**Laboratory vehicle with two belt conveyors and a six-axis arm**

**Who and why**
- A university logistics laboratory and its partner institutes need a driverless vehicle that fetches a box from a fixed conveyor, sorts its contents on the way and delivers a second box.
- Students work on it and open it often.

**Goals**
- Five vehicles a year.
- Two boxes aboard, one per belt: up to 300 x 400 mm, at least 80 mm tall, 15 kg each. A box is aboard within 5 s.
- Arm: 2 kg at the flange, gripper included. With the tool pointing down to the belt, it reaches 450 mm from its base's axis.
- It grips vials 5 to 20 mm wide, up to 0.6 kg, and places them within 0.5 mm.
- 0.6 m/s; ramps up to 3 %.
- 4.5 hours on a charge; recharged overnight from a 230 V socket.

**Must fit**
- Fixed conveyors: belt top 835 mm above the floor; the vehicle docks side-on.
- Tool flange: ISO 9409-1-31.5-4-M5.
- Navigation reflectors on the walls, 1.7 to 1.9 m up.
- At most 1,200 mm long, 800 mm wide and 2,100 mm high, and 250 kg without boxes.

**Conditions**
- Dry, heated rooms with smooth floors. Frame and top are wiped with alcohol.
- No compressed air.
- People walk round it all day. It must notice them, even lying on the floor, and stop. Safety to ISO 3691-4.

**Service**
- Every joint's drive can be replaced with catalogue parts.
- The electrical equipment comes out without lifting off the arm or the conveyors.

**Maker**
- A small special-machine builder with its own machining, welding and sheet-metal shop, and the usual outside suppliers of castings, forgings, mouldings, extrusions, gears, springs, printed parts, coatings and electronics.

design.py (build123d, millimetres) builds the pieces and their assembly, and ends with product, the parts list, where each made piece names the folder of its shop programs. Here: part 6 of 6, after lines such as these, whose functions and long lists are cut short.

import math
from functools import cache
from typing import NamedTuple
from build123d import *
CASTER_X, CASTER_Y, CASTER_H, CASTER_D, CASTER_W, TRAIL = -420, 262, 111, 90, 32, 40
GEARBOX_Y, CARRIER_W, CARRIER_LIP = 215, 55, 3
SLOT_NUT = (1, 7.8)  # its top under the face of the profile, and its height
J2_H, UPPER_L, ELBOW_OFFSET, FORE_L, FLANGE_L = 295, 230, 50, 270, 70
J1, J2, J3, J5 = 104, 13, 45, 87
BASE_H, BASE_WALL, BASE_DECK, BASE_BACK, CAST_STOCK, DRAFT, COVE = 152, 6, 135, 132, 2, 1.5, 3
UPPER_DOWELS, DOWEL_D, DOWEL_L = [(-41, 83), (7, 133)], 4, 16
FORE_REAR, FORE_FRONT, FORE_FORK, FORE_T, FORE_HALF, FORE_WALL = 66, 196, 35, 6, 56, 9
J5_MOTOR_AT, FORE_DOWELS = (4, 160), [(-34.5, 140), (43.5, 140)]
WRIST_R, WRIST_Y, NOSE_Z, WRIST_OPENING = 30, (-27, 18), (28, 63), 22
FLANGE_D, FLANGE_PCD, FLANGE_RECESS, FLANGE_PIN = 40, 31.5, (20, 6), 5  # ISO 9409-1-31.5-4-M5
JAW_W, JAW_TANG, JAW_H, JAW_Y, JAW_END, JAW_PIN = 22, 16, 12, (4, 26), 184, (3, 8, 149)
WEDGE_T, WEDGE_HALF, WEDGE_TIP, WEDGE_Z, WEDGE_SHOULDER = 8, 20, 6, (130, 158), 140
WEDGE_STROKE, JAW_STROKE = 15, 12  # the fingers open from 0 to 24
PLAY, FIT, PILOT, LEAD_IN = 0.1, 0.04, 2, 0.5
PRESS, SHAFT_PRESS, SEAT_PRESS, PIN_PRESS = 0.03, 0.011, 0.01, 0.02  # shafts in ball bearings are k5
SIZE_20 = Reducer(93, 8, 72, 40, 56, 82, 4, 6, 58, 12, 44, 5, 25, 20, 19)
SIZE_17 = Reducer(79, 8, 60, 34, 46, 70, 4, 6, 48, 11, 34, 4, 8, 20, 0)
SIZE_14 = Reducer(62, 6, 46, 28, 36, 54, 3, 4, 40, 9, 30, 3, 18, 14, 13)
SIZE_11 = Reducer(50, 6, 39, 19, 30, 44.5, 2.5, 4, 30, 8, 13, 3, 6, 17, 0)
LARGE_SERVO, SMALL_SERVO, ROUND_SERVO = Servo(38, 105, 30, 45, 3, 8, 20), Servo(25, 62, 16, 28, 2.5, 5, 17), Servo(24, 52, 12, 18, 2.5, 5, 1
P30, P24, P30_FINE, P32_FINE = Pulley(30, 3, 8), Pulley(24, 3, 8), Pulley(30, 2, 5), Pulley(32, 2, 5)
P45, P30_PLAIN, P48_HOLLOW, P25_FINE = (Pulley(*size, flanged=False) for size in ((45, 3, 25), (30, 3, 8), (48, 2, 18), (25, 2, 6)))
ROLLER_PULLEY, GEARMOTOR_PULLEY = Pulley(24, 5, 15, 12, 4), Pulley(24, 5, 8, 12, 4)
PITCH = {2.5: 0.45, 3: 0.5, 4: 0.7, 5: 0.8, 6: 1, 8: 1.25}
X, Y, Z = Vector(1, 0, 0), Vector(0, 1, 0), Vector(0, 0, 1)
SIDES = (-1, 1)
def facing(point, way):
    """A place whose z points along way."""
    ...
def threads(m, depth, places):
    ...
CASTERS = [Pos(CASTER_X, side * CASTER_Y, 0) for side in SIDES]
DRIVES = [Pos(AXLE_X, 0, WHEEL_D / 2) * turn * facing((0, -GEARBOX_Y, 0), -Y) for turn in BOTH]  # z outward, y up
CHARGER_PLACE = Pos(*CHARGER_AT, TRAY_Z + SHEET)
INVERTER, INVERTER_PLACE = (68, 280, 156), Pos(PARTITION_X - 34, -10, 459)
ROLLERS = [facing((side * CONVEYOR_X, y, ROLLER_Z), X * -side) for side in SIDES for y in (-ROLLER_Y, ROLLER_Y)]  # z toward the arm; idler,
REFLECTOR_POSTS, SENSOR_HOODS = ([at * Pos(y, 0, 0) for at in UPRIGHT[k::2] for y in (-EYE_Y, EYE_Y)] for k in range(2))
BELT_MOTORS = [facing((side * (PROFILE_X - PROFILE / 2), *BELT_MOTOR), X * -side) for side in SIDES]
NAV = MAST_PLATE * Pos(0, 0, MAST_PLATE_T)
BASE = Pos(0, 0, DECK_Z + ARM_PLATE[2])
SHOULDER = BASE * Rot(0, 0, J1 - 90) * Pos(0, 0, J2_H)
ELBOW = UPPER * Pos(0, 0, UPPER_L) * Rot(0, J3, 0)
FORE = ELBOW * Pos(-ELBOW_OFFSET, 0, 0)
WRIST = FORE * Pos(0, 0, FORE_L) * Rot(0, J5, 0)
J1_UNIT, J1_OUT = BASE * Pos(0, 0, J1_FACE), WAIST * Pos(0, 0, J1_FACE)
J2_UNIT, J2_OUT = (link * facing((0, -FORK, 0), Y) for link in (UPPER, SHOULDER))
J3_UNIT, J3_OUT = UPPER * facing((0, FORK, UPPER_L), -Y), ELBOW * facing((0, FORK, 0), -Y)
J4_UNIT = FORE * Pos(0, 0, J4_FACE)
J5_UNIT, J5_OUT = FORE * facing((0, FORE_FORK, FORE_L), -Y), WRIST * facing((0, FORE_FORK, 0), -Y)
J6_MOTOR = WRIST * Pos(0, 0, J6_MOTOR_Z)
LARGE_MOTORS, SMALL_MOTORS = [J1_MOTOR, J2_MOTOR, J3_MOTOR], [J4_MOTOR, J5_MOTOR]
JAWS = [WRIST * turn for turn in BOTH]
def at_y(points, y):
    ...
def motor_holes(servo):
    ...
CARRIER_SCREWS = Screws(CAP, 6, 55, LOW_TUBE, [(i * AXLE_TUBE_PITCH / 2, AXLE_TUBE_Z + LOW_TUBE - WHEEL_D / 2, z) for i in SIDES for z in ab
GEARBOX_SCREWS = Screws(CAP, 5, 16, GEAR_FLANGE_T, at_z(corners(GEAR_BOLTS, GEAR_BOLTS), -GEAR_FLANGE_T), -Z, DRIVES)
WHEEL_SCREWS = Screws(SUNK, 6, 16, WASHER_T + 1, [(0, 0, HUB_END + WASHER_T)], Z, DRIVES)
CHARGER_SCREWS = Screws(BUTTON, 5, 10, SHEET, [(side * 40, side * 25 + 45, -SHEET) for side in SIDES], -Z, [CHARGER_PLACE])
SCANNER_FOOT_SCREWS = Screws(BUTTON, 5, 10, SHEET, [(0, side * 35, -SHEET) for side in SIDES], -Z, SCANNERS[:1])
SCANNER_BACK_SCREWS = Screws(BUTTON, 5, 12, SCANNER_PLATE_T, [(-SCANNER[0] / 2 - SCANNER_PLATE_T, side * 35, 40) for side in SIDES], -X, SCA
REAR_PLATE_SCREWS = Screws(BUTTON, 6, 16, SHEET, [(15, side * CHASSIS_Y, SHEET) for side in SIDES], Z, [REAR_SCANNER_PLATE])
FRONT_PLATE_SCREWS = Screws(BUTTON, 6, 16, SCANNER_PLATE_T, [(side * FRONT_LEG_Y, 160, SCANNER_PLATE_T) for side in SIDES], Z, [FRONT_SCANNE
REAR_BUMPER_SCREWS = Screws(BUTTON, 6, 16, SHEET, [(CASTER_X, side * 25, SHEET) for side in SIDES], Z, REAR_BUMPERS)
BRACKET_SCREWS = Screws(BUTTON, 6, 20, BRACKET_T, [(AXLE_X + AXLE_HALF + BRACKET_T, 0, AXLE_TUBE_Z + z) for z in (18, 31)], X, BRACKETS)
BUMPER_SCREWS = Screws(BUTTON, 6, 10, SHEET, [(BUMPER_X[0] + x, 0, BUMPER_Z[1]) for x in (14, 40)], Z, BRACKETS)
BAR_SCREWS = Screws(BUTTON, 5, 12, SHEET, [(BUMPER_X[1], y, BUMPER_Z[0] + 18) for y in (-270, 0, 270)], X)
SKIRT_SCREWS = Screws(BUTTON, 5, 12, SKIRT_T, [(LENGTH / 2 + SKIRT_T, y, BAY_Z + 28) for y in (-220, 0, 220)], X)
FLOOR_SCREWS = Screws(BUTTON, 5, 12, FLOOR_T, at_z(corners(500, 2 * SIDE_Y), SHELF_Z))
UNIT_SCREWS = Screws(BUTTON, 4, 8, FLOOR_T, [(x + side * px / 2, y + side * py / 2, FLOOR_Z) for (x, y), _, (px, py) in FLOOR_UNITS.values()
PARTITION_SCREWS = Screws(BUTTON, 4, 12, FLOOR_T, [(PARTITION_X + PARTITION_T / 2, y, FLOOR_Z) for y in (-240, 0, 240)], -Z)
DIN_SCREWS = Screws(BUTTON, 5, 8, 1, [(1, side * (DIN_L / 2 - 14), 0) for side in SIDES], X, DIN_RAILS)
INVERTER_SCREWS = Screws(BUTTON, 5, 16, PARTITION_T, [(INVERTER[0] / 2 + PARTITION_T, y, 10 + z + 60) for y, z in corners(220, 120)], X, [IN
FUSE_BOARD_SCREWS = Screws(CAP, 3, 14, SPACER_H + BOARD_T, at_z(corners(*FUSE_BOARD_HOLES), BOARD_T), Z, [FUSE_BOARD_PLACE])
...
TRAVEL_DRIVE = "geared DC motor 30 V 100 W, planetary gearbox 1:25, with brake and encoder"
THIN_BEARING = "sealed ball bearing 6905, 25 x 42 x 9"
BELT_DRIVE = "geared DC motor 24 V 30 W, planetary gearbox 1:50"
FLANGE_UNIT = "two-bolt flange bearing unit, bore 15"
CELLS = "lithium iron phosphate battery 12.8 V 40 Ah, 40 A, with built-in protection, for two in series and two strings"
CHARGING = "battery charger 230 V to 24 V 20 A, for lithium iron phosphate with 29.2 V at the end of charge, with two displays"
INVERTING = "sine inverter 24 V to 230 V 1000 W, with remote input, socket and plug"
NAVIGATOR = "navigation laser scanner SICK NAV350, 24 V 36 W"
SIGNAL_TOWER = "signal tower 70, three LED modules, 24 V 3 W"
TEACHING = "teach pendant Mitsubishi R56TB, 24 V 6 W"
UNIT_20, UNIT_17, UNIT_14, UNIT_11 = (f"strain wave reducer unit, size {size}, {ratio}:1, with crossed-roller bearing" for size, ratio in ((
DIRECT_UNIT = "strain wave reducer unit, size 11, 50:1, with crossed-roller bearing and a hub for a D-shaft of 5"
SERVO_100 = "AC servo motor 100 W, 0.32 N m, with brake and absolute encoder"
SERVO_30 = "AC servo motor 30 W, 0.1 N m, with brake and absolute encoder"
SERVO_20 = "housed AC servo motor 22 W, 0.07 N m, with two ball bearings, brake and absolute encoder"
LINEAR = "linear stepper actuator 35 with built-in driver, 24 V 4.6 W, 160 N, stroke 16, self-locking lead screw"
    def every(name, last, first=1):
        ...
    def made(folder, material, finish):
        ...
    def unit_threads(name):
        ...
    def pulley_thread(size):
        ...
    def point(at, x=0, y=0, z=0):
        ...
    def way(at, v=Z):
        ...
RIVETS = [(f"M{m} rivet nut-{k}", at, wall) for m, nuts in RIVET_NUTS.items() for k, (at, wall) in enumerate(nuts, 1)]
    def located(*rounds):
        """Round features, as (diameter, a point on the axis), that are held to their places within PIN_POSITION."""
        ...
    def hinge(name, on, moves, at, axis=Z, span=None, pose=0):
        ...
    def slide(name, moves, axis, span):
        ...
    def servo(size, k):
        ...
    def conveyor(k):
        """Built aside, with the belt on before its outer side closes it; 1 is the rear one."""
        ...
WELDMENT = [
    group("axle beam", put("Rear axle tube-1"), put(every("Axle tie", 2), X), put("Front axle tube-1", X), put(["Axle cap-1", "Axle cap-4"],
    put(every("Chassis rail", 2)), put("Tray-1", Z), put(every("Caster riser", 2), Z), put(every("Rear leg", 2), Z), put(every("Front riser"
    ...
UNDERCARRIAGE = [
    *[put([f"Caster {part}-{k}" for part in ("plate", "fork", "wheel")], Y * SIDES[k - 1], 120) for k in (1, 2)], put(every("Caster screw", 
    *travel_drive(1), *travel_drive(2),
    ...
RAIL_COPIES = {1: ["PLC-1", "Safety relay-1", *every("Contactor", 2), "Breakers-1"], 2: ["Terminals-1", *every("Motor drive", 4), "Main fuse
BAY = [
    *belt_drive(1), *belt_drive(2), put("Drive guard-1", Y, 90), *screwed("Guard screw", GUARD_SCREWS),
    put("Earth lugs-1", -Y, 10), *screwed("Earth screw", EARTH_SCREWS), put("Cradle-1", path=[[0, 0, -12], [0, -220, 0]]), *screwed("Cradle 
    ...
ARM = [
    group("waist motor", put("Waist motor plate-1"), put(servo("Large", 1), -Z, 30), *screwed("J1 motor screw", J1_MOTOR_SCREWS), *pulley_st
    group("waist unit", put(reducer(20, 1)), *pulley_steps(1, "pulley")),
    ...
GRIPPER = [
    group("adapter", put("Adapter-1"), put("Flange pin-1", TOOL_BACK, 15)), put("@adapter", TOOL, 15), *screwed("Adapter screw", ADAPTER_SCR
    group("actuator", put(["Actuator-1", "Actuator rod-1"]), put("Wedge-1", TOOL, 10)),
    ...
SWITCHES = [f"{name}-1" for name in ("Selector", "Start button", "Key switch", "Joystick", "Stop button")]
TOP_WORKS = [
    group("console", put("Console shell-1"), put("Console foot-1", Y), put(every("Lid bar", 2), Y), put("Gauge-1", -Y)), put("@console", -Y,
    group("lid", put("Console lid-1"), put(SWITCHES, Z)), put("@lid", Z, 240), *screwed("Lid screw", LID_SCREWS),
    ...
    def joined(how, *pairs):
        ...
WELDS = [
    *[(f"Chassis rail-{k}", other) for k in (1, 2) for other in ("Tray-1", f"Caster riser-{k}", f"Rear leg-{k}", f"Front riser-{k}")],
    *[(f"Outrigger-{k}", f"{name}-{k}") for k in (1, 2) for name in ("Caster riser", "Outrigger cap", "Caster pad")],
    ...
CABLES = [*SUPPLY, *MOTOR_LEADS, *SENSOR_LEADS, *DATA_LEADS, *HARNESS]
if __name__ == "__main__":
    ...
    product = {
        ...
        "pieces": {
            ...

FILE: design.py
            "Carrier screw": {"bought": CARRIER_SCREWS.name},
            "Carrier spacer": {"bought": "spacer 6.4 x 10 x 37", "finish": "stainless steel", "material": "stainless steel 304", "grams": 13},
            "Wheel bearing outer": {"bought": "BEARING 6004"},
            "Wheel bearing inner": {"bought": "BEARING 6004"},
            "Collar bearing outer": {"bought": THIN_BEARING, "finish": "steel", "grams": 29},
            "Collar bearing inner": {"bought": THIN_BEARING, "finish": "steel", "grams": 13},
            "Bearing sleeve": made("bearing_sleeve", ALUMINIUM, "aluminium"),
            "Travel gearbox": {"bought": TRAVEL_DRIVE, "finish": "dark grey paint", "grams": 1100},
            "Travel motor": {"bought": TRAVEL_DRIVE, "finish": "black paint", "grams": 2000},
            "Gearbox shaft": {"bought": TRAVEL_DRIVE, "finish": "steel", "grams": 37},
            "Gearbox screw": {"bought": GEARBOX_SCREWS.name},
            "Axle": made("axle", "steel C45", "blackened steel"),
            "Wheel key": {"bought": "parallel key DIN 6885 A 6x6x25", "finish": "steel", "grams": 7},
            "Gearbox key": {"bought": "parallel key DIN 6885 A 4x4x14", "finish": "steel", "grams": 2},
            "Wheel spacer": {"bought": "spacer 20.2 x 26 x 8", "finish": "stainless steel", "material": "stainless steel 304", "grams": 13},
            "Wheel centre": {"bought": WHEEL, "finish": "#8f8c88 paint", "material": "aluminium A380", "grams": 650},
            "Tyre": {"bought": WHEEL, "finish": "#a98566 rubber", "material": "TPU", "grams": 160},
            "Wheel washer": made("wheel_washer", ALUMINIUM, "aluminium"),
            "Wheel screw": {"bought": WHEEL_SCREWS.name},
            # batteries, safety scanners, bumpers
            "Battery": {"bought": CELLS, "finish": "#b5b1aa plastic", "grams": 6000},
            "Battery lid": {"bought": CELLS, "finish": "#34332f plastic", "grams": 500},
            "Pole fuse": {"bought": "battery pole clamp with fuse 40 A and cover", "finish": "black plastic", "grams": 45},
            "Pole cap": {"bought": "insulating cap for a battery pole", "finish": "#b0262a rubber", "material": "rubber", "grams": 4},
            "Battery bar": made("battery_bar", STAINLESS, "#1c1c1e paint"),
            "Tie rod": {"bought": "ROD M6x185"},
            "Tie nut": {"bought": "ISO4032 M6"},
            "Charger": {"bought": CHARGING, "finish": "#e4e1dc paint", "grams": 4200, "threads": CHARGER_SCREWS.threads(CHARGER_PLACE, make_charger())},
            "Volt display": {"bought": CHARGING, "finish": "#3c4538 plastic", "grams": 30},
            "Current display": {"bought": CHARGING, "finish": "#3c4538 plastic", "grams": 30},
            "Charger screw": {"bought": CHARGER_SCREWS.name},
            "Safety scanner": {"bought": "safety laser scanner SICK S300, 24 V 8 W", "finish": "black plastic", "grams": 1200, "threads": threads(5, 9, SCANNER_HOLES)},
            "Rear scanner plate": made("rear_scanner_plate", STAINLESS, "#1c1c1e paint"),
            "Front scanner plate": made("front_scanner_plate", STAINLESS, "stainless steel"),
            "Scanner foot screw": {"bought": SCANNER_FOOT_SCREWS.name},
            "Scanner back screw": {"bought": SCANNER_BACK_SCREWS.name},
            "Rear plate screw": {"bought": REAR_PLATE_SCREWS.name},
            "Front plate screw": {"bought": FRONT_PLATE_SCREWS.name},
            "Rear bumper": made("rear_bumper", SHEET_ALUMINIUM, "#2b2a2c paint"),
            "Rear bumper screw": {"bought": REAR_BUMPER_SCREWS.name},
            "Bumper bracket": made("bumper_bracket", STAINLESS, "stainless steel"),
            "Bracket screw": {"bought": BRACKET_SCREWS.name},
            "Front bumper": made("front_bumper", SHEET_ALUMINIUM, "#2b2a2c paint"),
            "Bumper screw": {"bought": BUMPER_SCREWS.name},
            "Bumper bar": made("bumper_bar", ALUMINIUM, "aluminium"),
            "Bar screw": {"bought": BAR_SCREWS.name},
            "Skirt": made("skirt", SHEET_ALUMINIUM, "#46433f paint"),
            "Skirt screw": {"bought": SKIRT_SCREWS.name},
            # equipment bay
            "Bay floor": made("bay_floor", STAINLESS, "stainless steel"),
            "Floor screw": {"bought": FLOOR_SCREWS.name},
            "Partition": made("partition", ALUMINIUM, "aluminium"),
            "Partition screw": {"bought": PARTITION_SCREWS.name},
            "Partition stay": made("partition_stay", STAINLESS, "stainless steel"),
            "Stay screw": {"bought": STAY_SCREWS.name},
            "Stay top screw": {"bought": STAY_TOP_SCREWS.name},
            "Earth screw": {"bought": EARTH_SCREWS.name},
            "Earth lugs": {"bought": "three ring terminals M6 on a serrated washer", "finish": "brass", "grams": 2},
            "Floor grommet": {"bought": "grommet for a hole of 26 in a wall of 2", "finish": "black rubber", "material": "rubber", "grams": 2},
            "Partition grommet": {"bought": "grommet for a hole of 26 in a wall of 8", "finish": "black rubber", "material": "rubber", "grams": 4},
            "Controller": {"bought": "six-axis robot controller, 230 V 500 W, with servo amplifiers, two-channel stop input and 24 V hand outputs", "finish": "#cfc9bd paint", "grams": 9000, "threads": unit_threads("controller")},
            "Computer": {"bought": "fanless industrial PC, 24 V 40 W", "finish": "#4b4846 paint", "grams": 3500, "threads": unit_threads("computer")},
            "Small supply": {"bought": "DC converter 24 V to 12 V 100 W", "finish": "#b3a48c paint", "grams": 550, "threads": unit_threads("small supply")},
            "Large supply": {"bought": "DC converter 24 V to 24 V 200 W", "finish": "#8d877a paint", "grams": 850, "threads": unit_threads("large supply")},
            "Radio": {"bought": "wireless Ethernet client, 12 V 5 W", "finish": "black plastic", "grams": 300, "threads": unit_threads("radio")},
            "Network switch": {"bought": "Ethernet switch, 8 ports, 12 V 3 W", "finish": "#dedad0 plastic", "grams": 250, "threads": unit_threads("switch")},
            "Short duct": {"bought": "wiring duct 44 x 75 with lid", "finish": "#b9b8b2 plastic", "grams": 130, "threads": unit_threads("short duct")},
            "Long duct": {"bought": "wiring duct 60 x 48 with lid", "finish": "#b9b8b2 plastic", "grams": 330, "threads": unit_threads("long duct")},
            "Unit screw": {"bought": UNIT_SCREWS.name},
            "Inverter": {"bought": INVERTING, "finish": "#5a564e paint", "grams": 3000, "threads": INVERTER_SCREWS.threads(INVERTER_PLACE, make_inverter())},
            "Mains plug": {"bought": INVERTING, "finish": "#e8e3d6 plastic", "grams": 70},
            "Inverter screw": {"bought": INVERTER_SCREWS.name},
            "DIN rail": {"bought": "DIN rail 35 x 7.5 x 420", "finish": "zinc steel", "grams": 145},
            "DIN rail screw": {"bought": DIN_SCREWS.name},
            "PLC": {"bought": "PLC, 24 V 15 W, 24 inputs, 16 outputs, 4 analogue outputs", "finish": "#d5d0c6 plastic", "material": "PA6", "grams": 600},
            "Safety relay": {"bought": "configurable safety relay, PL e, six two-channel inputs for contacts or OSSDs, four two-channel outputs, 24 V 5 W", "finish": "#e0b820 plastic", "material": "PA6", "grams": 400},
            "Contactor": {"bought": "DC contactor 24 V 40 A with mirror contact and diode", "finish": "#2a49a8 plastic", "material": "PA6", "grams": 450},
            "Breakers": {"bought": "circuit breakers 10 A and 25 A DC on one busbar", "finish": "#dedad0 plastic", "material": "PA6", "grams": 360},
            "Terminals": {"bought": "terminal blocks, 24 V 76 A", "finish": "#b9b8b2 plastic", "material": "PA6", "grams": 300},
            "Motor drive": {"bought": "four-quadrant DC motor drive, 24 V 10 A, 20 A peak, with brake output, inrush limiter and two-channel safe torque off", "finish": "#c9c5bb plastic", "material": "PA6", "grams": 250},
            "Main fuse": {"bought": "fuse holder with fuse 63 A", "finish": "#b9b8b2 plastic", "material": "PA6", "grams": 180},
            "Inverter fuse": {"bought": "fuse holder with fuse 50 A", "finish": "#b9b8b2 plastic", "material": "PA6", "grams": 180},
            "Isolator": {"bought": "lockable DC switch-disconnector 80 A", "finish": "#c0281e plastic", "material": "PA6", "grams": 250},
            "Fuse board": made("fuse_board", "FR4", "green"),
            "Fuse board spacer": {"bought": "spacer 3.2 x 6 x 5", "finish": "white plastic", "material": "PA6", "grams": 0.2},
            "Fuse board screw": {"bought": FUSE_BOARD_SCREWS.name},
            "Motor rail": made("motor_rail", "aluminium 6063-T6", "aluminium"),
            "Rail screw": {"bought": RAIL_SCREWS.name},
            "Cradle": made("cradle", SHEET_ALUMINIUM, "aluminium"),
            "Cradle screw": {"bought": CRADLE_SCREWS.name},
            "Lamp plate": made("lamp_plate", STAINLESS, "stainless steel"),
            "Lamp screw": {"bought": LAMP_SCREWS.name},
            "Lamp spacer": {"bought": "spacer 5.3 x 9 x 42", "finish": "aluminium", "material": "aluminium 6061-T6", "grams": 5},
            "Lamp": {"bought": "amber LED panel lamp, 24 V 1 W", "finish": "#ffb347 plastic", "material": "PC", "grams": 20},
            # conveyors
            "Side plate": made("side_plate", ALUMINIUM, "aluminium"),
            "Deck screw": {"bought": DECK_SCREWS.name},
            "Bed": made("bed", SHEET_ALUMINIUM, "aluminium"),
            "Bed screw": {"bought": BED_SCREWS.name},
            "Roller tube": made("roller_tube", STAINLESS, "stainless steel"),
            "Roller end": made("roller_end", STAINLESS, "stainless steel"),
            "Roller drive end": made("roller_drive_end", STAINLESS, "stainless steel"),
            "Conveyor belt": {"bought": "endless ribbed PVC conveyor belt 316 x 1296", "finish": "#17464c rubber", "material": "rubber", "grams": 1200},
            "Bearing housing": {"bought": FLANGE_UNIT, "finish": "#2f3550 paint", "grams": 110},
            "Bearing insert": {"bought": FLANGE_UNIT, "finish": "steel", "grams": 60, "threads": threads(4, 5.5, [facing((13, 0, INSERT_SET_SCREW.position.Z), X)])},
            "Insert set screw": {"bought": "ISO4026 M4x5"},
            "Nut plate": made("nut_plate", STAINLESS, "stainless steel"),
            "Idler screw": {"bought": IDLER_SCREWS.name},
            "Inner idler screw": {"bought": INNER_IDLER_SCREWS.name},
            "Idler spacer": {"bought": "spacer 6.4 x 10 x 14", "finish": "stainless steel", "material": "stainless steel 304", "grams": 5},
            "Housing screw": {"bought": DRIVEN_SCREWS.name},
            "Take-up block": made("take_up_block", ALUMINIUM, "aluminium"),
            "Block screw": {"bought": BLOCK_SCREWS.name},
            "Take-up screw": {"bought": TAKE_UP_SCREWS.name},
            "Lock nut": {"bought": "ISO4032 M6"},
            "Sensor hood": made("sensor_hood", STAINLESS, "stainless steel"),
            "Hood screw": {"bought": HOOD_SCREWS.name},
            "Light barrier": {"bought": "retro-reflective light barrier, 24 V 1 W", "finish": "black plastic", "grams": 30, "threads": EYE_FIXINGS.threads(SENSOR_HOODS[0], make_light_barrier())},
            "Barrier screw": {"bought": EYE_FIXINGS.name},
            "Reflector post": made("reflector_post", ALUMINIUM, "aluminium"),
            "Post screw": {"bought": POST_SCREWS.name},
            "Reflector": {"bought": "self-adhesive reflector 26 x 44", "finish": "#e8e4dc plastic", "material": "acrylic", "grams": 4},
            "Motor bracket": made("motor_bracket", STAINLESS, "stainless steel"),
            "Slot nut": {"bought": "T-slot nut M6, slot 10", "finish": "zinc steel", "grams": 12, "threads": threads(6, SLOT_NUT[1], [Pos(0, 0, -SLOT_NUT[0])])},
            "Slot screw": {"bought": SLOT_SCREWS.name},
            "Belt gearmotor": {"bought": BELT_DRIVE, "finish": "black paint", "grams": 950, "threads": threads(4, GEARMOTOR_SCREWS.depth, [Pos(*at) for at in GEARMOTOR_HOLES])},
            "Belt gearmotor shaft": {"bought": BELT_DRIVE, "finish": "steel", "grams": 19},
            "Gearmotor screw": {"bought": GEARMOTOR_SCREWS.name},
            "Roller pulley": {"bought": "timing pulley 5M, 24 teeth, bore 15", "finish": "aluminium", "grams": 30, "threads": pulley_thread(ROLLER_PULLEY)},
            "Gearmotor pulley": {"bought": "timing pulley 5M, 24 teeth, bore 8", "finish": "aluminium", "grams": 34, "threads": pulley_thread(GEARMOTOR_PULLEY)},
            "Conveyor set screw": {"bought": "ISO4026 M4x5"},
            "Rear drive belt": {"bought": "timing belt 5M-600, 10 wide", "finish": "black rubber", "material": "rubber", "grams": 21},
            "Front drive belt": {"bought": "timing belt 5M-600, 10 wide", "finish": "black rubber", "material": "rubber", "grams": 21},
            "Drive guard": made("drive_guard", STAINLESS, "stainless steel"),
            "Guard screw": {"bought": GUARD_SCREWS.name},
            "Belt case": made("belt_case", "PA12", "#3a3a3c paint"),
            "Case screw": {"bought": CASE_SCREWS.name},
            # console, mast, pendant
            "Console shell": made("console_shell", STAINLESS, "stainless steel"),
            "Console lid": made("console_lid", STAINLESS, "stainless steel"),
            "Console foot": made("console_foot", STAINLESS, "stainless steel"),
            "Console screw": {"bought": CONSOLE_SCREWS.name},
            "Lid bar": made("lid_bar", STAINLESS, "stainless steel"),
            "Lid screw": {"bought": LID_SCREWS.name},
            "Gauge": {"bought": "snap-in battery gauge 52, 24 V", "finish": "black plastic", "material": "ABS", "grams": 60},
            "Selector": {"bought": "main switch 22, 24 V 10 A", "finish": "black plastic", "material": "PA6", "grams": 60},
            "Start button": {"bought": "push button 22, 24 V 2 A", "finish": "#1d6b58 plastic", "material": "PA6", "grams": 40},
            "Key switch": {"bought": "key switch 22, 24 V 2 A", "finish": "chrome", "material": "PA6", "grams": 70},
            "Joystick": {"bought": "joystick switch 22, 24 V 2 A", "finish": "black plastic", "material": "PA6", "grams": 60},
            "Stop button": {"bought": "emergency stop button 22, two contacts, 24 V 2 A", "finish": "#c0281e plastic", "material": "PA6", "grams": 50},

            "Mast": made("mast", STAINLESS, "stainless steel"),
            "Conduit": made("conduit", STAINLESS, "stainless steel"),
            "Mast bush": {"bought": "cable bush for tube 35 x 2", "finish": "black rubber", "material": "rubber", "grams": 7},
            "Conduit bush": {"bought": "cable bush for tube 22 x 2", "finish": "black rubber", "material": "rubber", "grams": 2},
            "Mast foot": made("mast_foot", STAINLESS, "stainless steel"),
            "Mast plate": made("mast_plate", STAINLESS, "stainless steel"),
            "Mast top screw": {"bought": MAST_TOP_SCREWS.name},
            "Mast low screw": {"bought": MAST_LOW_SCREWS.name},
            "Mast shim": {"bought": "laminated shim 6.4 x 16 x 2, peeled to fit", "finish": "stainless steel", "material": "stainless steel 304", "grams": 3},
            "Navigation scanner base": {"bought": NAVIGATOR, "finish": "black paint", "grams": 700, "threads": NAV_SCREWS.threads(NAV, make_nav_base())},
            "Navigation scanner housing": {"bought": NAVIGATOR, "finish": "#3f8fd0 paint", "grams": 1300},
            "Navigation scanner head": {"bought": NAVIGATOR, "finish": "black plastic", "grams": 400},
            "Navigation scanner screw": {"bought": NAV_SCREWS.name},
            "Tower bracket": made("tower_bracket", ALUMINIUM, "#1c1c1e paint"),
            "Tower clamp": made("tower_clamp", ALUMINIUM, "#1c1c1e paint"),
            "Clamp screw": {"bought": CLAMP_SCREWS.name},
            "Tower base": {"bought": SIGNAL_TOWER, "finish": "black plastic", "grams": 260},
            "Green module": {"bought": SIGNAL_TOWER, "finish": "#0f6660 plastic", "grams": 80},
            "Amber module": {"bought": SIGNAL_TOWER, "finish": "#e07a1c plastic", "grams": 80},
            "Red module": {"bought": SIGNAL_TOWER, "finish": "#b81e2c plastic", "grams": 80},
            "Tower cap": {"bought": SIGNAL_TOWER, "finish": "black plastic", "grams": 15},
            "Tower screw": {"bought": TOWER_SCREWS.name},
            "Pendant": {"bought": TEACHING, "finish": "#66727e plastic", "grams": 1200},
            "Pendant screen": {"bought": TEACHING, "finish": "#a9aaa8 plastic", "grams": 30},
            "Pendant stop": {"bought": TEACHING, "finish": "#c0281e plastic", "grams": 20},
            "Pendant lead": {"bought": "pendant cable, 7 m, coiled", "finish": "#d8402e plastic", "material": "PVC", "grams": 900},
            # arm
            "Arm plate": made("arm_plate", ALUMINIUM, "aluminium"),
            "Plate screw": {"bought": PLATE_SCREWS.name},
            "Base": made("base", "aluminium A356", WHITE),
            "Foot screw": {"bought": FOOT_SCREWS.name},
            "Connector panel": made("connector_panel", ALUMINIUM, "aluminium"),
            "Panel screw": {"bought": PANEL_SCREWS.name},
            "Base connector": {"bought": "round panel connector 22 with keyed plug", "finish": "black plastic", "material": "PA6", "grams": 60},
            "Cell board": made("cell_board", "FR4", "green"),
            "Cell board spacer": {"bought": "spacer 3.2 x 6 x 5", "finish": "white plastic", "material": "PA6", "grams": 0.2},
            "Cell board screw": {"bought": CELL_BOARD_SCREWS.name},
            "Size 20 circular spline": {"bought": UNIT_20, "finish": "blackened steel", "grams": 700, "threads": threads(SIZE_20.m, SIZE_20.flange_t, flange_holes(SIZE_20))},
            "Size 20 flexspline": {"bought": UNIT_20, "finish": "steel", "grams": 350, "threads": threads(SIZE_20.out_m, SIZE_20.out_t - 0.5, output_holes(SIZE_20))},
            "Size 20 wave generator": {"bought": UNIT_20, "finish": "steel", "grams": 190},
            "Size 17 circular spline": {"bought": UNIT_17, "finish": "blackened steel", "grams": 410, "threads": threads(SIZE_17.m, SIZE_17.flange_t, flange_holes(SIZE_17))},
            "Size 17 flexspline": {"bought": UNIT_17, "finish": "steel", "grams": 190, "threads": threads(SIZE_17.out_m, SIZE_17.out_t - 0.5, output_holes(SIZE_17))},
            "Size 17 wave generator": {"bought": UNIT_17, "finish": "steel", "grams": 80},
            "Size 14 circular spline": {"bought": UNIT_14, "finish": "blackened steel", "grams": 200, "threads": threads(SIZE_14.m, SIZE_14.flange_t, flange_holes(SIZE_14))},
            "Size 14 flexspline": {"bought": UNIT_14, "finish": "steel", "grams": 90, "threads": threads(SIZE_14.out_m, SIZE_14.out_t - 0.5, output_holes(SIZE_14))},
            "Size 14 wave generator": {"bought": UNIT_14, "finish": "steel", "grams": 60},
            "Size 11 circular spline": {"bought": UNIT_11, "finish": "blackened steel", "grams": 100, "threads": threads(SIZE_11.m, SIZE_11.flange_t, flange_holes(SIZE_11))},
            "Size 11 flexspline": {"bought": UNIT_11, "finish": "steel", "grams": 45, "threads": threads(SIZE_11.out_m, SIZE_11.out_t - 0.5, output_holes(SIZE_11))},
            "Size 11 wave generator": {"bought": UNIT_11, "finish": "steel", "grams": 25},
            "J6 circular spline": {"bought": DIRECT_UNIT, "finish": "blackened steel", "grams": 100, "threads": threads(SIZE_11.m, SIZE_11.flange_t, flange_holes(SIZE_11))},
            "J6 flexspline": {"bought": DIRECT_UNIT, "finish": "steel", "grams": 45, "threads": threads(SIZE_11.out_m, SIZE_11.out_t - 0.5, output_holes(SIZE_11))},
            "J6 wave generator": {"bought": DIRECT_UNIT, "finish": "steel", "grams": 28},
            "Large stator": {"bought": SERVO_100, "finish": "black paint", "grams": 380, "threads": threads(LARGE_SERVO.m, 8, [Pos(*at) for at in motor_holes(LARGE_SERVO)])},
            "Large rotor": {"bought": SERVO_100, "finish": "steel", "grams": 130},
            "Large brake": {"bought": SERVO_100, "finish": "blackened steel", "grams": 150},
            "Large encoder": {"bought": SERVO_100, "finish": "#a3261e plastic", "grams": 40},
            "Small stator": {"bought": SERVO_30, "finish": "black paint", "grams": 120, "threads": threads(SMALL_SERVO.m, 8, [Pos(*at) for at in motor_holes(SMALL_SERVO)])},
            "Small rotor": {"bought": SERVO_30, "finish": "steel", "grams": 35},
            "Small brake": {"bought": SERVO_30, "finish": "blackened steel", "grams": 50},
            "Small encoder": {"bought": SERVO_30, "finish": "#a3261e plastic", "grams": 15},
            "J1 pulley": {"bought": "timing pulley 3M without flanges, 45 teeth, bore 25", "finish": "aluminium", "grams": 18, "threads": pulley_thread(P45)},
            "J1 pinion": {"bought": "timing pulley 3M, 30 teeth, bore 8", "finish": "aluminium", "grams": 14, "threads": pulley_thread(P30)},
            "J1 belt": {"bought": "timing belt 3M-237, 6 wide", "finish": "black rubber", "material": "rubber", "grams": 4},
            "J2 pulley": {"bought": "timing pulley 3M without flanges, 45 teeth, bore 25", "finish": "aluminium", "grams": 18, "threads": pulley_thread(P45)},
            "J2 pinion": {"bought": "timing pulley 3M, 24 teeth, bore 8", "finish": "aluminium", "grams": 9, "threads": pulley_thread(P24)},
            "J2 belt": {"bought": "timing belt 3M-282, 6 wide", "finish": "black rubber", "material": "rubber", "grams": 5},
            "J3 pulley": {"bought": "timing pulley 3M without flanges, 30 teeth, bore 8", "finish": "aluminium", "grams": 12, "threads": pulley_thread(P30_PLAIN)},
            "J3 pinion": {"bought": "timing pulley 3M, 24 teeth, bore 8", "finish": "aluminium", "grams": 9, "threads": pulley_thread(P24)},
            "J3 belt": {"bought": "timing belt 3M-333, 6 wide", "finish": "black rubber", "material": "rubber", "grams": 6},
            "J4 pulley": {"bought": "timing pulley 2M without flanges, 48 teeth, bore 18", "finish": "aluminium", "grams": 9, "threads": pulley_thread(P48_HOLLOW)},
            "J4 pinion": {"bought": "timing pulley 2M, 30 teeth, bore 5", "finish": "aluminium", "grams": 6, "threads": pulley_thread(P30_FINE)},
            "J4 belt": {"bought": "timing belt 2M-138, 6 wide", "finish": "black rubber", "material": "rubber", "grams": 2},
            "J5 pulley": {"bought": "timing pulley 2M without flanges, 25 teeth, bore 6", "finish": "aluminium", "grams": 3, "threads": pulley_thread(P25_FINE)},
            "J5 pinion": {"bought": "timing pulley 2M, 32 teeth, bore 5", "finish": "aluminium", "grams": 7, "threads": pulley_thread(P32_FINE)},
            "J5 belt": {"bought": "timing belt 2M-278, 6 wide", "finish": "black rubber", "material": "rubber", "grams": 3},
            "Pulley set screw": {"bought": "ISO4026 M3x4"},
            "Waist motor plate": made("waist_motor_plate", STAINLESS, "stainless steel"),
            "J1 plate screw": {"bought": J1_PLATE_SCREWS.name},
            "J1 motor screw": {"bought": J1_MOTOR_SCREWS.name},
            "J1 unit screw": {"bought": J1_UNIT_SCREWS.name},
            "Size 20 output screw": {"bought": SIZE_20_OUT_SCREWS.name},
            "Waist plate": made("waist_plate", ALUMINIUM, WHITE),
            "Waist tube": made("waist_tube", STAINLESS, "stainless steel"),
            "Shoulder": made("shoulder", "aluminium A356", WHITE),
            "Shoulder screw": {"bought": SKIRT_FIXINGS.name},
            "Trunnion": made("trunnion", ALUMINIUM, WHITE),
            "Trunnion screw": {"bought": TRUNNION_SCREWS.name},
            "Trunnion bearing outer": {"bought": "BEARING 6805"},  # clearance C3, since both rings are pressed
            "Trunnion bearing inner": {"bought": "BEARING 6805"},
            "Upper arm near": made("upper_arm_near", ALUMINIUM, WHITE),
            "Upper arm far": made("upper_arm_far", ALUMINIUM, WHITE),
            "Window plug": {"bought": "oblong blanking plug 12 x 46", "finish": "black rubber", "material": "rubber", "grams": 2},
            "Upper arm screw": {"bought": HALF_SCREWS.name},
            "Dowel": {"bought": "ISO2338 4x16"},
            "J2 unit screw": {"bought": J2_UNIT_SCREWS.name},
            "J3 unit screw": {"bought": J3_UNIT_SCREWS.name},
            "Arm motor screw": {"bought": ARM_MOTOR_SCREWS.name},
            "Upper cover near": made("upper_cover_near", "PA12", WHITE),
            "Upper cover far": made("upper_cover_far", "PA12", WHITE),
            "Near cover screw": {"bought": NEAR_COVER_SCREWS.name},
            "Far cover screw": {"bought": FAR_COVER_SCREWS.name},
            "Elbow": made("elbow", ALUMINIUM, WHITE),
            "J3 output screw": {"bought": J3_OUT_SCREWS.name},
            "J4 unit screw": {"bought": J4_UNIT_SCREWS.name},
            "Roll motor plate": made("roll_motor_plate", STAINLESS, "stainless steel"),
            "Roll motor spacer": {"bought": "spacer 3.2 x 6 x 15", "finish": "aluminium", "grams": 1},
            "J4 plate screw": {"bought": J4_PLATE_SCREWS.name},
            "J4 motor screw": {"bought": J4_MOTOR_SCREWS.name},
            "Elbow cover": made("elbow_cover", "PA12", WHITE),
            "Elbow cover screw": {"bought": ELBOW_COVER_SCREWS.name},
            "Forearm": made("forearm", ALUMINIUM, WHITE),
            "Roll tube": made("roll_tube", STAINLESS, "stainless steel"),
            "Forearm side": made("forearm_side", ALUMINIUM, WHITE),
            "Forearm grommet": {"bought": "grommet for a hole of 10 in a wall of 6", "finish": "black rubber", "material": "rubber", "grams": 1},
            "J4 output screw": {"bought": J4_OUT_SCREWS.name},
            "Forearm side screw": {"bought": FORE_SIDE_SCREWS.name},
            "J5 unit screw": {"bought": J5_UNIT_SCREWS.name},
            "J5 motor screw": {"bought": J5_MOTOR_SCREWS.name},
            "Hand socket": {"bought": "keyed hand socket, 8 poles", "finish": "black plastic", "grams": 8},
            "Hand socket screw": {"bought": HAND_SOCKET_SCREWS.name},
            "Forearm cover near": made("forearm_cover_near", "PA12", WHITE),
            "Forearm cover far": made("forearm_cover_far", "PA12", WHITE),
            "Forearm near screw": {"bought": FORE_NEAR_SCREWS.name},
            "Forearm far screw": {"bought": FORE_FAR_SCREWS.name},
            "Wrist": made("wrist", ALUMINIUM, WHITE),
            "J5 output screw": {"bought": J5_OUT_SCREWS.name},
            "Wrist trunnion": made("wrist_trunnion", ALUMINIUM, "aluminium"),
            "Wrist trunnion screw": {"bought": WRIST_TRUNNION_SCREWS.name},
            "Wrist bush": {"bought": "cable bush for a bore of 10", "finish": "black rubber", "material": "rubber", "grams": 1},
            "Wrist bearing outer": {"bought": "BEARING 6802"},  # clearance C3, since both rings are pressed
            "Wrist bearing inner": {"bought": "BEARING 6802"},
            "J6 stator": {"bought": SERVO_20, "finish": "black paint", "grams": 75, "threads": threads(ROUND_SERVO.m, 8, [Pos(*at) for at in motor_holes(ROUND_SERVO)])},
            "J6 rotor": {"bought": SERVO_20, "finish": "steel", "grams": 22},
            "J6 brake": {"bought": SERVO_20, "finish": "blackened steel", "grams": 33},
            "J6 encoder": {"bought": SERVO_20, "finish": "#a3261e plastic", "grams": 10},
            "Flange motor plate": made("flange_motor_plate", ALUMINIUM, "aluminium"),
            "J6 motor screw": {"bought": J6_MOTOR_SCREWS.name},
            "J6 unit screw": {"bought": J6_UNIT_SCREWS.name},
            "Shaft seal": {"bought": "shaft seal 40 x 50 x 5", "finish": "black rubber", "material": "rubber NBR", "grams": 5},
            "Tool flange": made("tool_flange", STAINLESS, "stainless steel"),
            "J6 output screw": {"bought": J6_OUT_SCREWS.name},
            "Flange pin": {"bought": "ISO2338 5x12"},
            # gripper
            "Adapter": made("adapter", ALUMINIUM, "aluminium"),
            "Adapter screw": {"bought": ADAPTER_SCREWS.name},
            "Gripper body": made("gripper_body", ALUMINIUM, "#16213c hard anodised"),
            "Gripper screw": {"bought": GRIPPER_SCREWS.name},
            "Actuator": {"bought": LINEAR, "finish": "zinc steel", "grams": 90},
            "Actuator rod": {"bought": LINEAR, "finish": "steel", "grams": 5, "threads": [{"male": True, "d": 3, "pitch": PITCH[3], "from": [0, 0, WEDGE_Z[0]], "to": [0, 0, WEDGE_Z[0] + 6]}]},
            "Actuator screw": {"bought": ACTUATOR_SCREWS.name},
            "Gland": {"bought": "cable gland M8 with strain relief for two leads", "finish": "black plastic", "material": "PA6", "grams": 1, "threads": [{"male": True, "d": 8, "pitch": PITCH[8], "from": [0, 0, 0], "to": [0, 0, -6]}]},
            "Wedge": made("wedge", "phosphor bronze", "bronze"),
            "Jaw": made("jaw", "steel C45", "blackened steel"),
            "Jaw pin": {"bought": "ISO2338 3x20"},
            "Jaw guide": made("jaw_guide", STAINLESS, "stainless steel"),
            "Guide screw": {"bought": GUIDE_SCREWS.name},
            "Finger": made("finger", ALUMINIUM, "aluminium"),
            "Finger screw": {"bought": FINGER_SCREWS.name},
        },
        "bodies": {
            "frame": ["Near top rail-1"],
            "right swivel": ["Caster fork-1"],
            "left swivel": ["Caster fork-2"],
            "right caster": ["Caster wheel-1"],
            "left caster": ["Caster wheel-2"],
            "right wheel": ["Wheel bearing inner-1", "Collar bearing inner-1", "Gearbox shaft-1", "Axle-1", "Wheel key-1", "Gearbox key-1", "Wheel centre-1", "Tyre-1",
                "Wheel spacer-1", "Wheel washer-1", "Wheel screw-1"],
            "left wheel": ["Wheel bearing inner-2", "Collar bearing inner-2", "Gearbox shaft-2", "Axle-2", "Wheel key-2", "Gearbox key-2", "Wheel centre-2", "Tyre-2",
                "Wheel spacer-2", "Wheel washer-2", "Wheel screw-2"],
            "rear idler": ["Roller tube-1", "Roller end-1", "Roller end-5", *every("Bearing insert", 2), *every("Insert set screw", 2)],
            "rear roller": ["Roller tube-2", "Roller end-2", "Roller drive end-1", *every("Bearing insert", 6, 5), *every("Insert set screw", 6, 5), "Roller pulley-1", "Conveyor set screw-1"],
            "front idler": ["Roller tube-3", "Roller end-3", "Roller end-6", *every("Bearing insert", 4, 3), *every("Insert set screw", 4, 3)],
            "front roller": ["Roller tube-4", "Roller end-4", "Roller drive end-2", *every("Bearing insert", 8, 7), *every("Insert set screw", 8, 7), "Roller pulley-2", "Conveyor set screw-3"],
            "rear belt motor": ["Belt gearmotor shaft-1", "Gearmotor pulley-1", "Conveyor set screw-2"],
            "front belt motor": ["Belt gearmotor shaft-2", "Gearmotor pulley-2", "Conveyor set screw-4"],
            "upper arm": ["Size 20 circular spline-2", "Size 17 circular spline-1", *every("Large stator", 3, 2), *every("Large brake", 3, 2), *every("Large encoder", 3, 2), "J2 belt-1",
                "J3 belt-1", *every("Trunnion bearing outer", 2), "Upper arm near-1", "Upper arm far-1", "Window plug-1", *every("Upper arm screw", 2), *every("Dowel", 2), *every("J2 unit screw", 6),
                *every("J3 unit screw", 6), *every("Arm motor screw", 4), "Upper cover near-1", "Upper cover far-1", *every("Near cover screw", 4), *every("Far cover screw", 4)],
            "shoulder": [*every("Size 20 flexspline", 2), *every("Size 20 output screw", 12), "Waist plate-1", "Waist tube-1", "Shoulder-1", *every("Shoulder screw", 4), "Trunnion-1",
                *every("Trunnion screw", 6), "Trunnion bearing inner-1"],
            "J1 input": ["Size 20 wave generator-1", "J1 pulley-1", "Pulley set screw-1"],
            "J2 input": ["Size 20 wave generator-2", "J2 pulley-1", "Pulley set screw-3"],
            "elbow": ["Size 17 flexspline-1", "Size 14 circular spline-1", "Small stator-1", "Small brake-1", "Small encoder-1", "J4 belt-1", "Trunnion-2", *every("Trunnion screw", 12, 7),
                "Trunnion bearing inner-2", "Elbow-1", *every("J3 output screw", 6), *every("J4 unit screw", 4), "Roll motor plate-1", *every("Roll motor spacer", 2),
                *every("J4 plate screw", 2), *every("J4 motor screw", 2), "Elbow cover-1", *every("Elbow cover screw", 2)],
            "J3 input": ["Size 17 wave generator-1", "J3 pulley-1", "Pulley set screw-5"],
            "forearm": ["Size 14 flexspline-1", "Size 11 circular spline-1", "Small stator-2", "Small brake-2", "Small encoder-2", "J5 belt-1", *every("Dowel", 4, 3), "Forearm-1", "Roll tube-1",
                "Forearm side-1", "Forearm grommet-1", *every("J4 output screw", 4), *every("Forearm side screw", 4), *every("J5 unit screw", 4), *every("J5 motor screw", 2),
                "Hand socket-1", *every("Hand socket screw", 2), "Forearm cover near-1", "Forearm cover far-1", *every("Forearm near screw", 4), *every("Forearm far screw", 4),
                "Wrist bearing outer-1"],
            "J4 input": ["Size 14 wave generator-1", "J4 pulley-1", "Pulley set screw-7"],
            "wrist": ["J6 circular spline-1", "Size 11 flexspline-1", "Wrist-1", *every("J5 output screw", 4), "Wrist trunnion-1", *every("Wrist trunnion screw", 4), "Wrist bush-1",
                "Wrist bearing inner-1", "J6 stator-1", "J6 brake-1", "J6 encoder-1", "Flange motor plate-1", *every("J6 motor screw", 2), *every("J6 unit screw", 4), "Shaft seal-1"],
            "tool": ["J6 flexspline-1", "Tool flange-1", *every("J6 output screw", 4), "Flange pin-1", "Adapter-1", *every("Adapter screw", 4), "Gripper body-1",
                *every("Gripper screw", 4), "Actuator-1", *every("Actuator screw", 2), "Gland-1", "Jaw guide-1", *every("Guide screw", 2)],
            "J5 input": ["Size 11 wave generator-1", "J5 pulley-1", "Pulley set screw-9"],
            "J6 rotor": ["J6 wave generator-1", "J6 rotor-1"],
            "J1 rotor": ["Large rotor-1", "J1 pinion-1", "Pulley set screw-2"],
            "J2 rotor": ["Large rotor-2", "J2 pinion-1", "Pulley set screw-4"],
            "J3 rotor": ["Large rotor-3", "J3 pinion-1", "Pulley set screw-6"],
            "J4 rotor": ["Small rotor-1", "J4 pinion-1", "Pulley set screw-8"],
            "J5 rotor": ["Small rotor-2", "J5 pinion-1", "Pulley set screw-10"],
            "wedge": ["Actuator rod-1", "Wedge-1"],
            "far jaw": ["Jaw-1", "Jaw pin-1", "Finger-1", *every("Finger screw", 2)],
            "near jaw": ["Jaw-2", "Jaw pin-2", "Finger-2", *every("Finger screw", 4, 3)],
        },
        "joins": [
            *joined("weld", *WELDS),
            *joined("press", *[(f"{bearing} bearing inner-{k}", f"Axle-{k}") for bearing in ("Wheel", "Collar") for k in (1, 2)],
                    ("Waist tube-1", "Waist plate-1"), ("Roll tube-1", "Forearm-1"), ("Window plug-1", "Upper arm far-1"), ("Pole cap-1", "Battery lid-1"), ("Pole cap-2", "Battery lid-4"),
                    *zip(every("Gearbox key", 2), every("Gearbox shaft", 2)), ("Wrist bush-1", "Wrist trunnion-1"),
                    ("Trunnion bearing outer-1", "Upper arm far-1"), ("Trunnion bearing outer-2", "Upper arm near-1"), *zip(every("Trunnion bearing inner", 2), every("Trunnion", 2)),
                    ("Wrist bearing outer-1", "Forearm side-1"), ("Wrist bearing inner-1", "Wrist trunnion-1"), ("Shaft seal-1", "Wrist-1"), ("Mast bush-1", "Mast-1"), ("Conduit bush-1", "Conduit-1"), ("Flange pin-1", "Adapter-1"), *zip(every("Jaw pin", 2), every("Jaw", 2)),
                    *zip(every("Dowel", 4), ["Upper arm near-1"] * 2 + ["Forearm-1"] * 2)),
            *joined("crimp", *[(nut, wall) for nut, _, wall in RIVETS]),
            *joined("glue", *zip(every("Reflector", 4), every("Reflector post", 4))),
            *joined("snap", *[(copy, f"DIN rail-{k}") for k in (1, 2) for copy in RAIL_COPIES[k]], *[(copy, "Console lid-1") for copy in SWITCHES], ("Gauge-1", "Console shell-1"),
                    ("Volt display-1", "Charger-1"), ("Current display-1", "Charger-1"), ("Forearm grommet-1", "Forearm side-1"),
                    *[(copy, "Bay floor-1") for copy in every("Floor grommet", 7)], *[(copy, "Partition-1") for copy in every("Partition grommet", len(PARTITION_WAYS))],
                    *zip(every("Lamp", 4), every("Lamp plate", 4)), *[(copy, "Connector panel-1") for copy in every("Base connector", 2)]),
            *joined("clamp", ("Tower bracket-1", "Mast-1"), ("Tower clamp-1", "Mast-1"), ("Pole fuse-1", "Battery lid-3"), ("Pole fuse-2", "Battery lid-2")),
            *joined("rests", ("Pendant-1", "Conveyor belt-2"), ("Pendant lead-1", "Conveyor belt-2"), *zip(every("Conveyor belt", 2), every("Bed", 2)), *[(copy, "Tray-1") for copy in every("Battery", 4)]),
        ],
        "joints": [
            *[hinge(f"{side} wheel", "frame", f"{side} wheel", at * Pos(0, 0, CARRIER_W), Z * sign) for side, at, sign in zip(("right", "left"), DRIVES, SIDES)],
            *[hinge(f"{side} swivel", "frame", f"{side} swivel", at * Pos(0, 0, CASTER_H - 9)) for side, at in zip(("right", "left"), CASTERS)],
            *[hinge(f"{side} caster", f"{side} swivel", f"{side} caster", at) for side, at in zip(("right", "left"), CASTER_WHEELS)],
            *[hinge(name, "frame", name, at) for name, at in zip(("rear idler", "rear roller", "front idler", "front roller", "rear belt motor", "front belt motor"), ROLLERS + BELT_MOTORS)],
            hinge("J1", "frame", "shoulder", BASE * Pos(0, 0, BASE_H), Z, (-240, 240), J1),
            hinge("J2", "shoulder", "upper arm", SHOULDER, Y, (-120, 120), J2),
            hinge("J3", "upper arm", "elbow", ELBOW, Y, (0, 160), J3),
            hinge("J4", "elbow", "forearm", FORE * Pos(0, 0, FORE_REAR), Z, (-200, 200)),
            hinge("J5", "forearm", "wrist", WRIST, Y, (-120, 120), J5),
            hinge("J6", "wrist", "tool", WRIST * Pos(0, 0, NOSE_Z[1]), Z, (-360, 360)),
            *[hinge(f"J{k} input", on, f"J{k} input", unit) for k, on, unit in zip(range(1, 6), ("frame", "upper arm", "upper arm", "elbow", "forearm"), (J1_UNIT, J2_UNIT, J3_UNIT, J4_UNIT, J5_UNIT))],
            *[hinge(f"J{k} rotor", on, f"J{k} rotor", motor) for k, on, motor in zip(range(1, 7), ("frame", "upper arm", "upper arm", "elbow", "forearm", "wrist"), (*LARGE_MOTORS, *SMALL_MOTORS, J6_MOTOR))],
            slide("grip", "wedge", Z, WEDGE_RANGE), slide("far jaw", "far jaw", Y, JAW_RANGE), slide("near jaw", "near jaw", -Y, JAW_RANGE),
        ],
        "loops": [{"between": ["wedge", jaw], "type": "slot", "at": point(at, 0, *JAW_PIN[1:]), "axis": way(at, X), "along": way(at, Vector(0, -JAW_STROKE, WEDGE_STROKE).normalized())} for jaw, at in zip(("far jaw", "near jaw"), JAWS)],
        "couples": [
            *[{"follows": f"J{k} {part}", "drive": f"J{k}", "ratio": ratio, "between": [wave, flex], "unit": True} for k, part, ratio, wave, flex in (
                (1, "input", -100, "Size 20 wave generator-1", "Size 20 flexspline-1"), (2, "input", 100, "Size 20 wave generator-2", "Size 20 flexspline-2"),
                (3, "input", 100, "Size 17 wave generator-1", "Size 17 flexspline-1"), (4, "input", -50, "Size 14 wave generator-1", "Size 14 flexspline-1"),
                (5, "input", 100, "Size 11 wave generator-1", "Size 11 flexspline-1"), (6, "rotor", -50, "J6 wave generator-1", "J6 flexspline-1"))],
            *[{"follows": f"J{k} rotor", "drive": f"J{k} input", "between": [f"J{k} pinion-1", f"J{k} pulley-1"], "belt": f"J{k} belt-1"} for k in range(1, 6)],
            *[{"follows": f"{end} belt motor", "drive": f"{end} roller", "between": [f"Gearmotor pulley-{k}", f"Roller pulley-{k}"], "belt": f"{end.title()} drive belt-1"} for k, end in ((1, "rear"), (2, "front"))],
            *[{"follows": f"{end} idler", "drive": f"{end} roller", "between": [f"Roller tube-{2 * k - 1}", f"Roller tube-{2 * k}"], "belt": f"Conveyor belt-{k}"} for k, end in ((1, "rear"), (2, "front"))],
        ],
        # rated: the motor's torque x the ratio x 0.75 for the strain wave unit and belt, or x 0.8 for a planetary gearbox; where the gearing bears less, its own rating
        "drives": [
            *[{"joint": f"{side} wheel", "by": [f"Travel gearbox-{k}", f"Gearbox shaft-{k}"], "rated": 6.4, "peak": 19, "speed": 580, "brake": True} for k, side in ((1, "right"), (2, "left"))],
            *[{"joint": f"{end} roller", "by": [f"Belt gearmotor-{k}", f"Belt gearmotor shaft-{k}"], "rated": 3.5, "peak": 7, "speed": 360} for k, end in ((1, "rear"), (2, "front"))],
            *[{"joint": f"J{k}", "by": by[:2], "rated": rated, "peak": peak, "speed": speed, "brake": True} for k, by, rated, peak, speed in (
                (1, servo("Large", 1), 36, 82, 225), (2, servo("Large", 2), 45, 107, 150), (3, servo("Large", 3), 30, 70, 275),
                (4, servo("Small", 1), 6, 18, 412), (5, servo("Small", 2), 5, 11, 450), (6, servo("J6", 1), 2.6, 7.5, 720))],
            {"joint": "grip", "by": ["Actuator-1", "Actuator rod-1"], "rated": 160, "peak": 160, "speed": 4},
        ],
        # The arm is rated for 2 kg on its flange. The hand, with its adapter, is 1.2 kg of that, so the fingers may carry 0.8 kg: 3.3 N m at J5 with the tool level.
        "tools": [{"on": "Tool flange-1", "at": point(WRIST, z=FLANGE_L), "payload_kg": 2}],
        "rolls": {"along": [1, 0, 0], "wheels": [["right wheel", "Tyre-1"], ["left wheel", "Tyre-2"], ["right caster", "Caster wheel-1"], ["left caster", "Caster wheel-2"]]},
        "carries": [{"on": [f"Bed-{k}"], "newtons": 150} for k in (1, 2)],
        "cables": CABLES,
        "tolerances": {
            **{name: located(*[(d, at) for at in at_y(points, y)]) for name, points, d, y in (
                ("Upper arm near", UPPER_DOWELS, DOWEL_D - PIN_PRESS, -DOWEL_L / 4), ("Upper arm far", UPPER_DOWELS, DOWEL_D, DOWEL_L / 4),
                ("Forearm", FORE_DOWELS, DOWEL_D - PIN_PRESS, FORE_T / 2 - FORE_FORK), ("Forearm side", FORE_DOWELS, DOWEL_D, -FORE_T / 2 - FORE_FORK))},
            "Tool flange": located((FLANGE_PIN, point(FLANGE_PIN_AT, z=-PILOT)), (FLANGE_RECESS[0], (0, 0, FLANGE_L - PILOT))),
            "Adapter": located((FLANGE_PIN - PIN_PRESS, point(FLANGE_PIN_AT, z=PILOT)), (FLANGE_RECESS[0] - FIT, (0, 0, FLANGE_L - PILOT))),
        },
        # The toothed belts are endless and are slipped over their pulleys
        "order": [*WELDMENT, *UNDERCARRIAGE, *conveyor(1), *conveyor(2), *BAY, *ARM, *GRIPPER, *TOP_WORKS],
        "show": [
            {"move": {"roll": 300}, "seconds": 1.2},
            {"move": {"rear roller": 480, "J1": 136, "J3": 20, "grip": WEDGE_RANGE[1]}, "seconds": 2.5},
            {"move": {"J2": 22, "J3": 55, "J5": -42, "J6": 90}, "seconds": 1},
            {"move": {"grip": 5}, "seconds": 1.3},
            {"move": {"J2": -13, "J3": 25, "J4": 60, "J5": -20}, "seconds": 0.8},
            {"move": {"J1": -110, "J4": -60, "J6": -90}, "seconds": 1.4},
            {"move": {"J1": 0, "J2": 0, "J3": 0, "J4": 0, "J5": 0, "J6": 0, "grip": 0, "roll": 0}, "seconds": 1.3},
        ],
        # At work it draws about 300 W; 80% of 25.6 V x 80 Ah lasts 5.4 hours, or 5.2 with side scanners.
        "spec": {"grams": 210000, "volts": 24, "watts": 300, "run_hours": 5.4, "mates": [["Tool flange-1", "PCD 31.5"]]},
    }
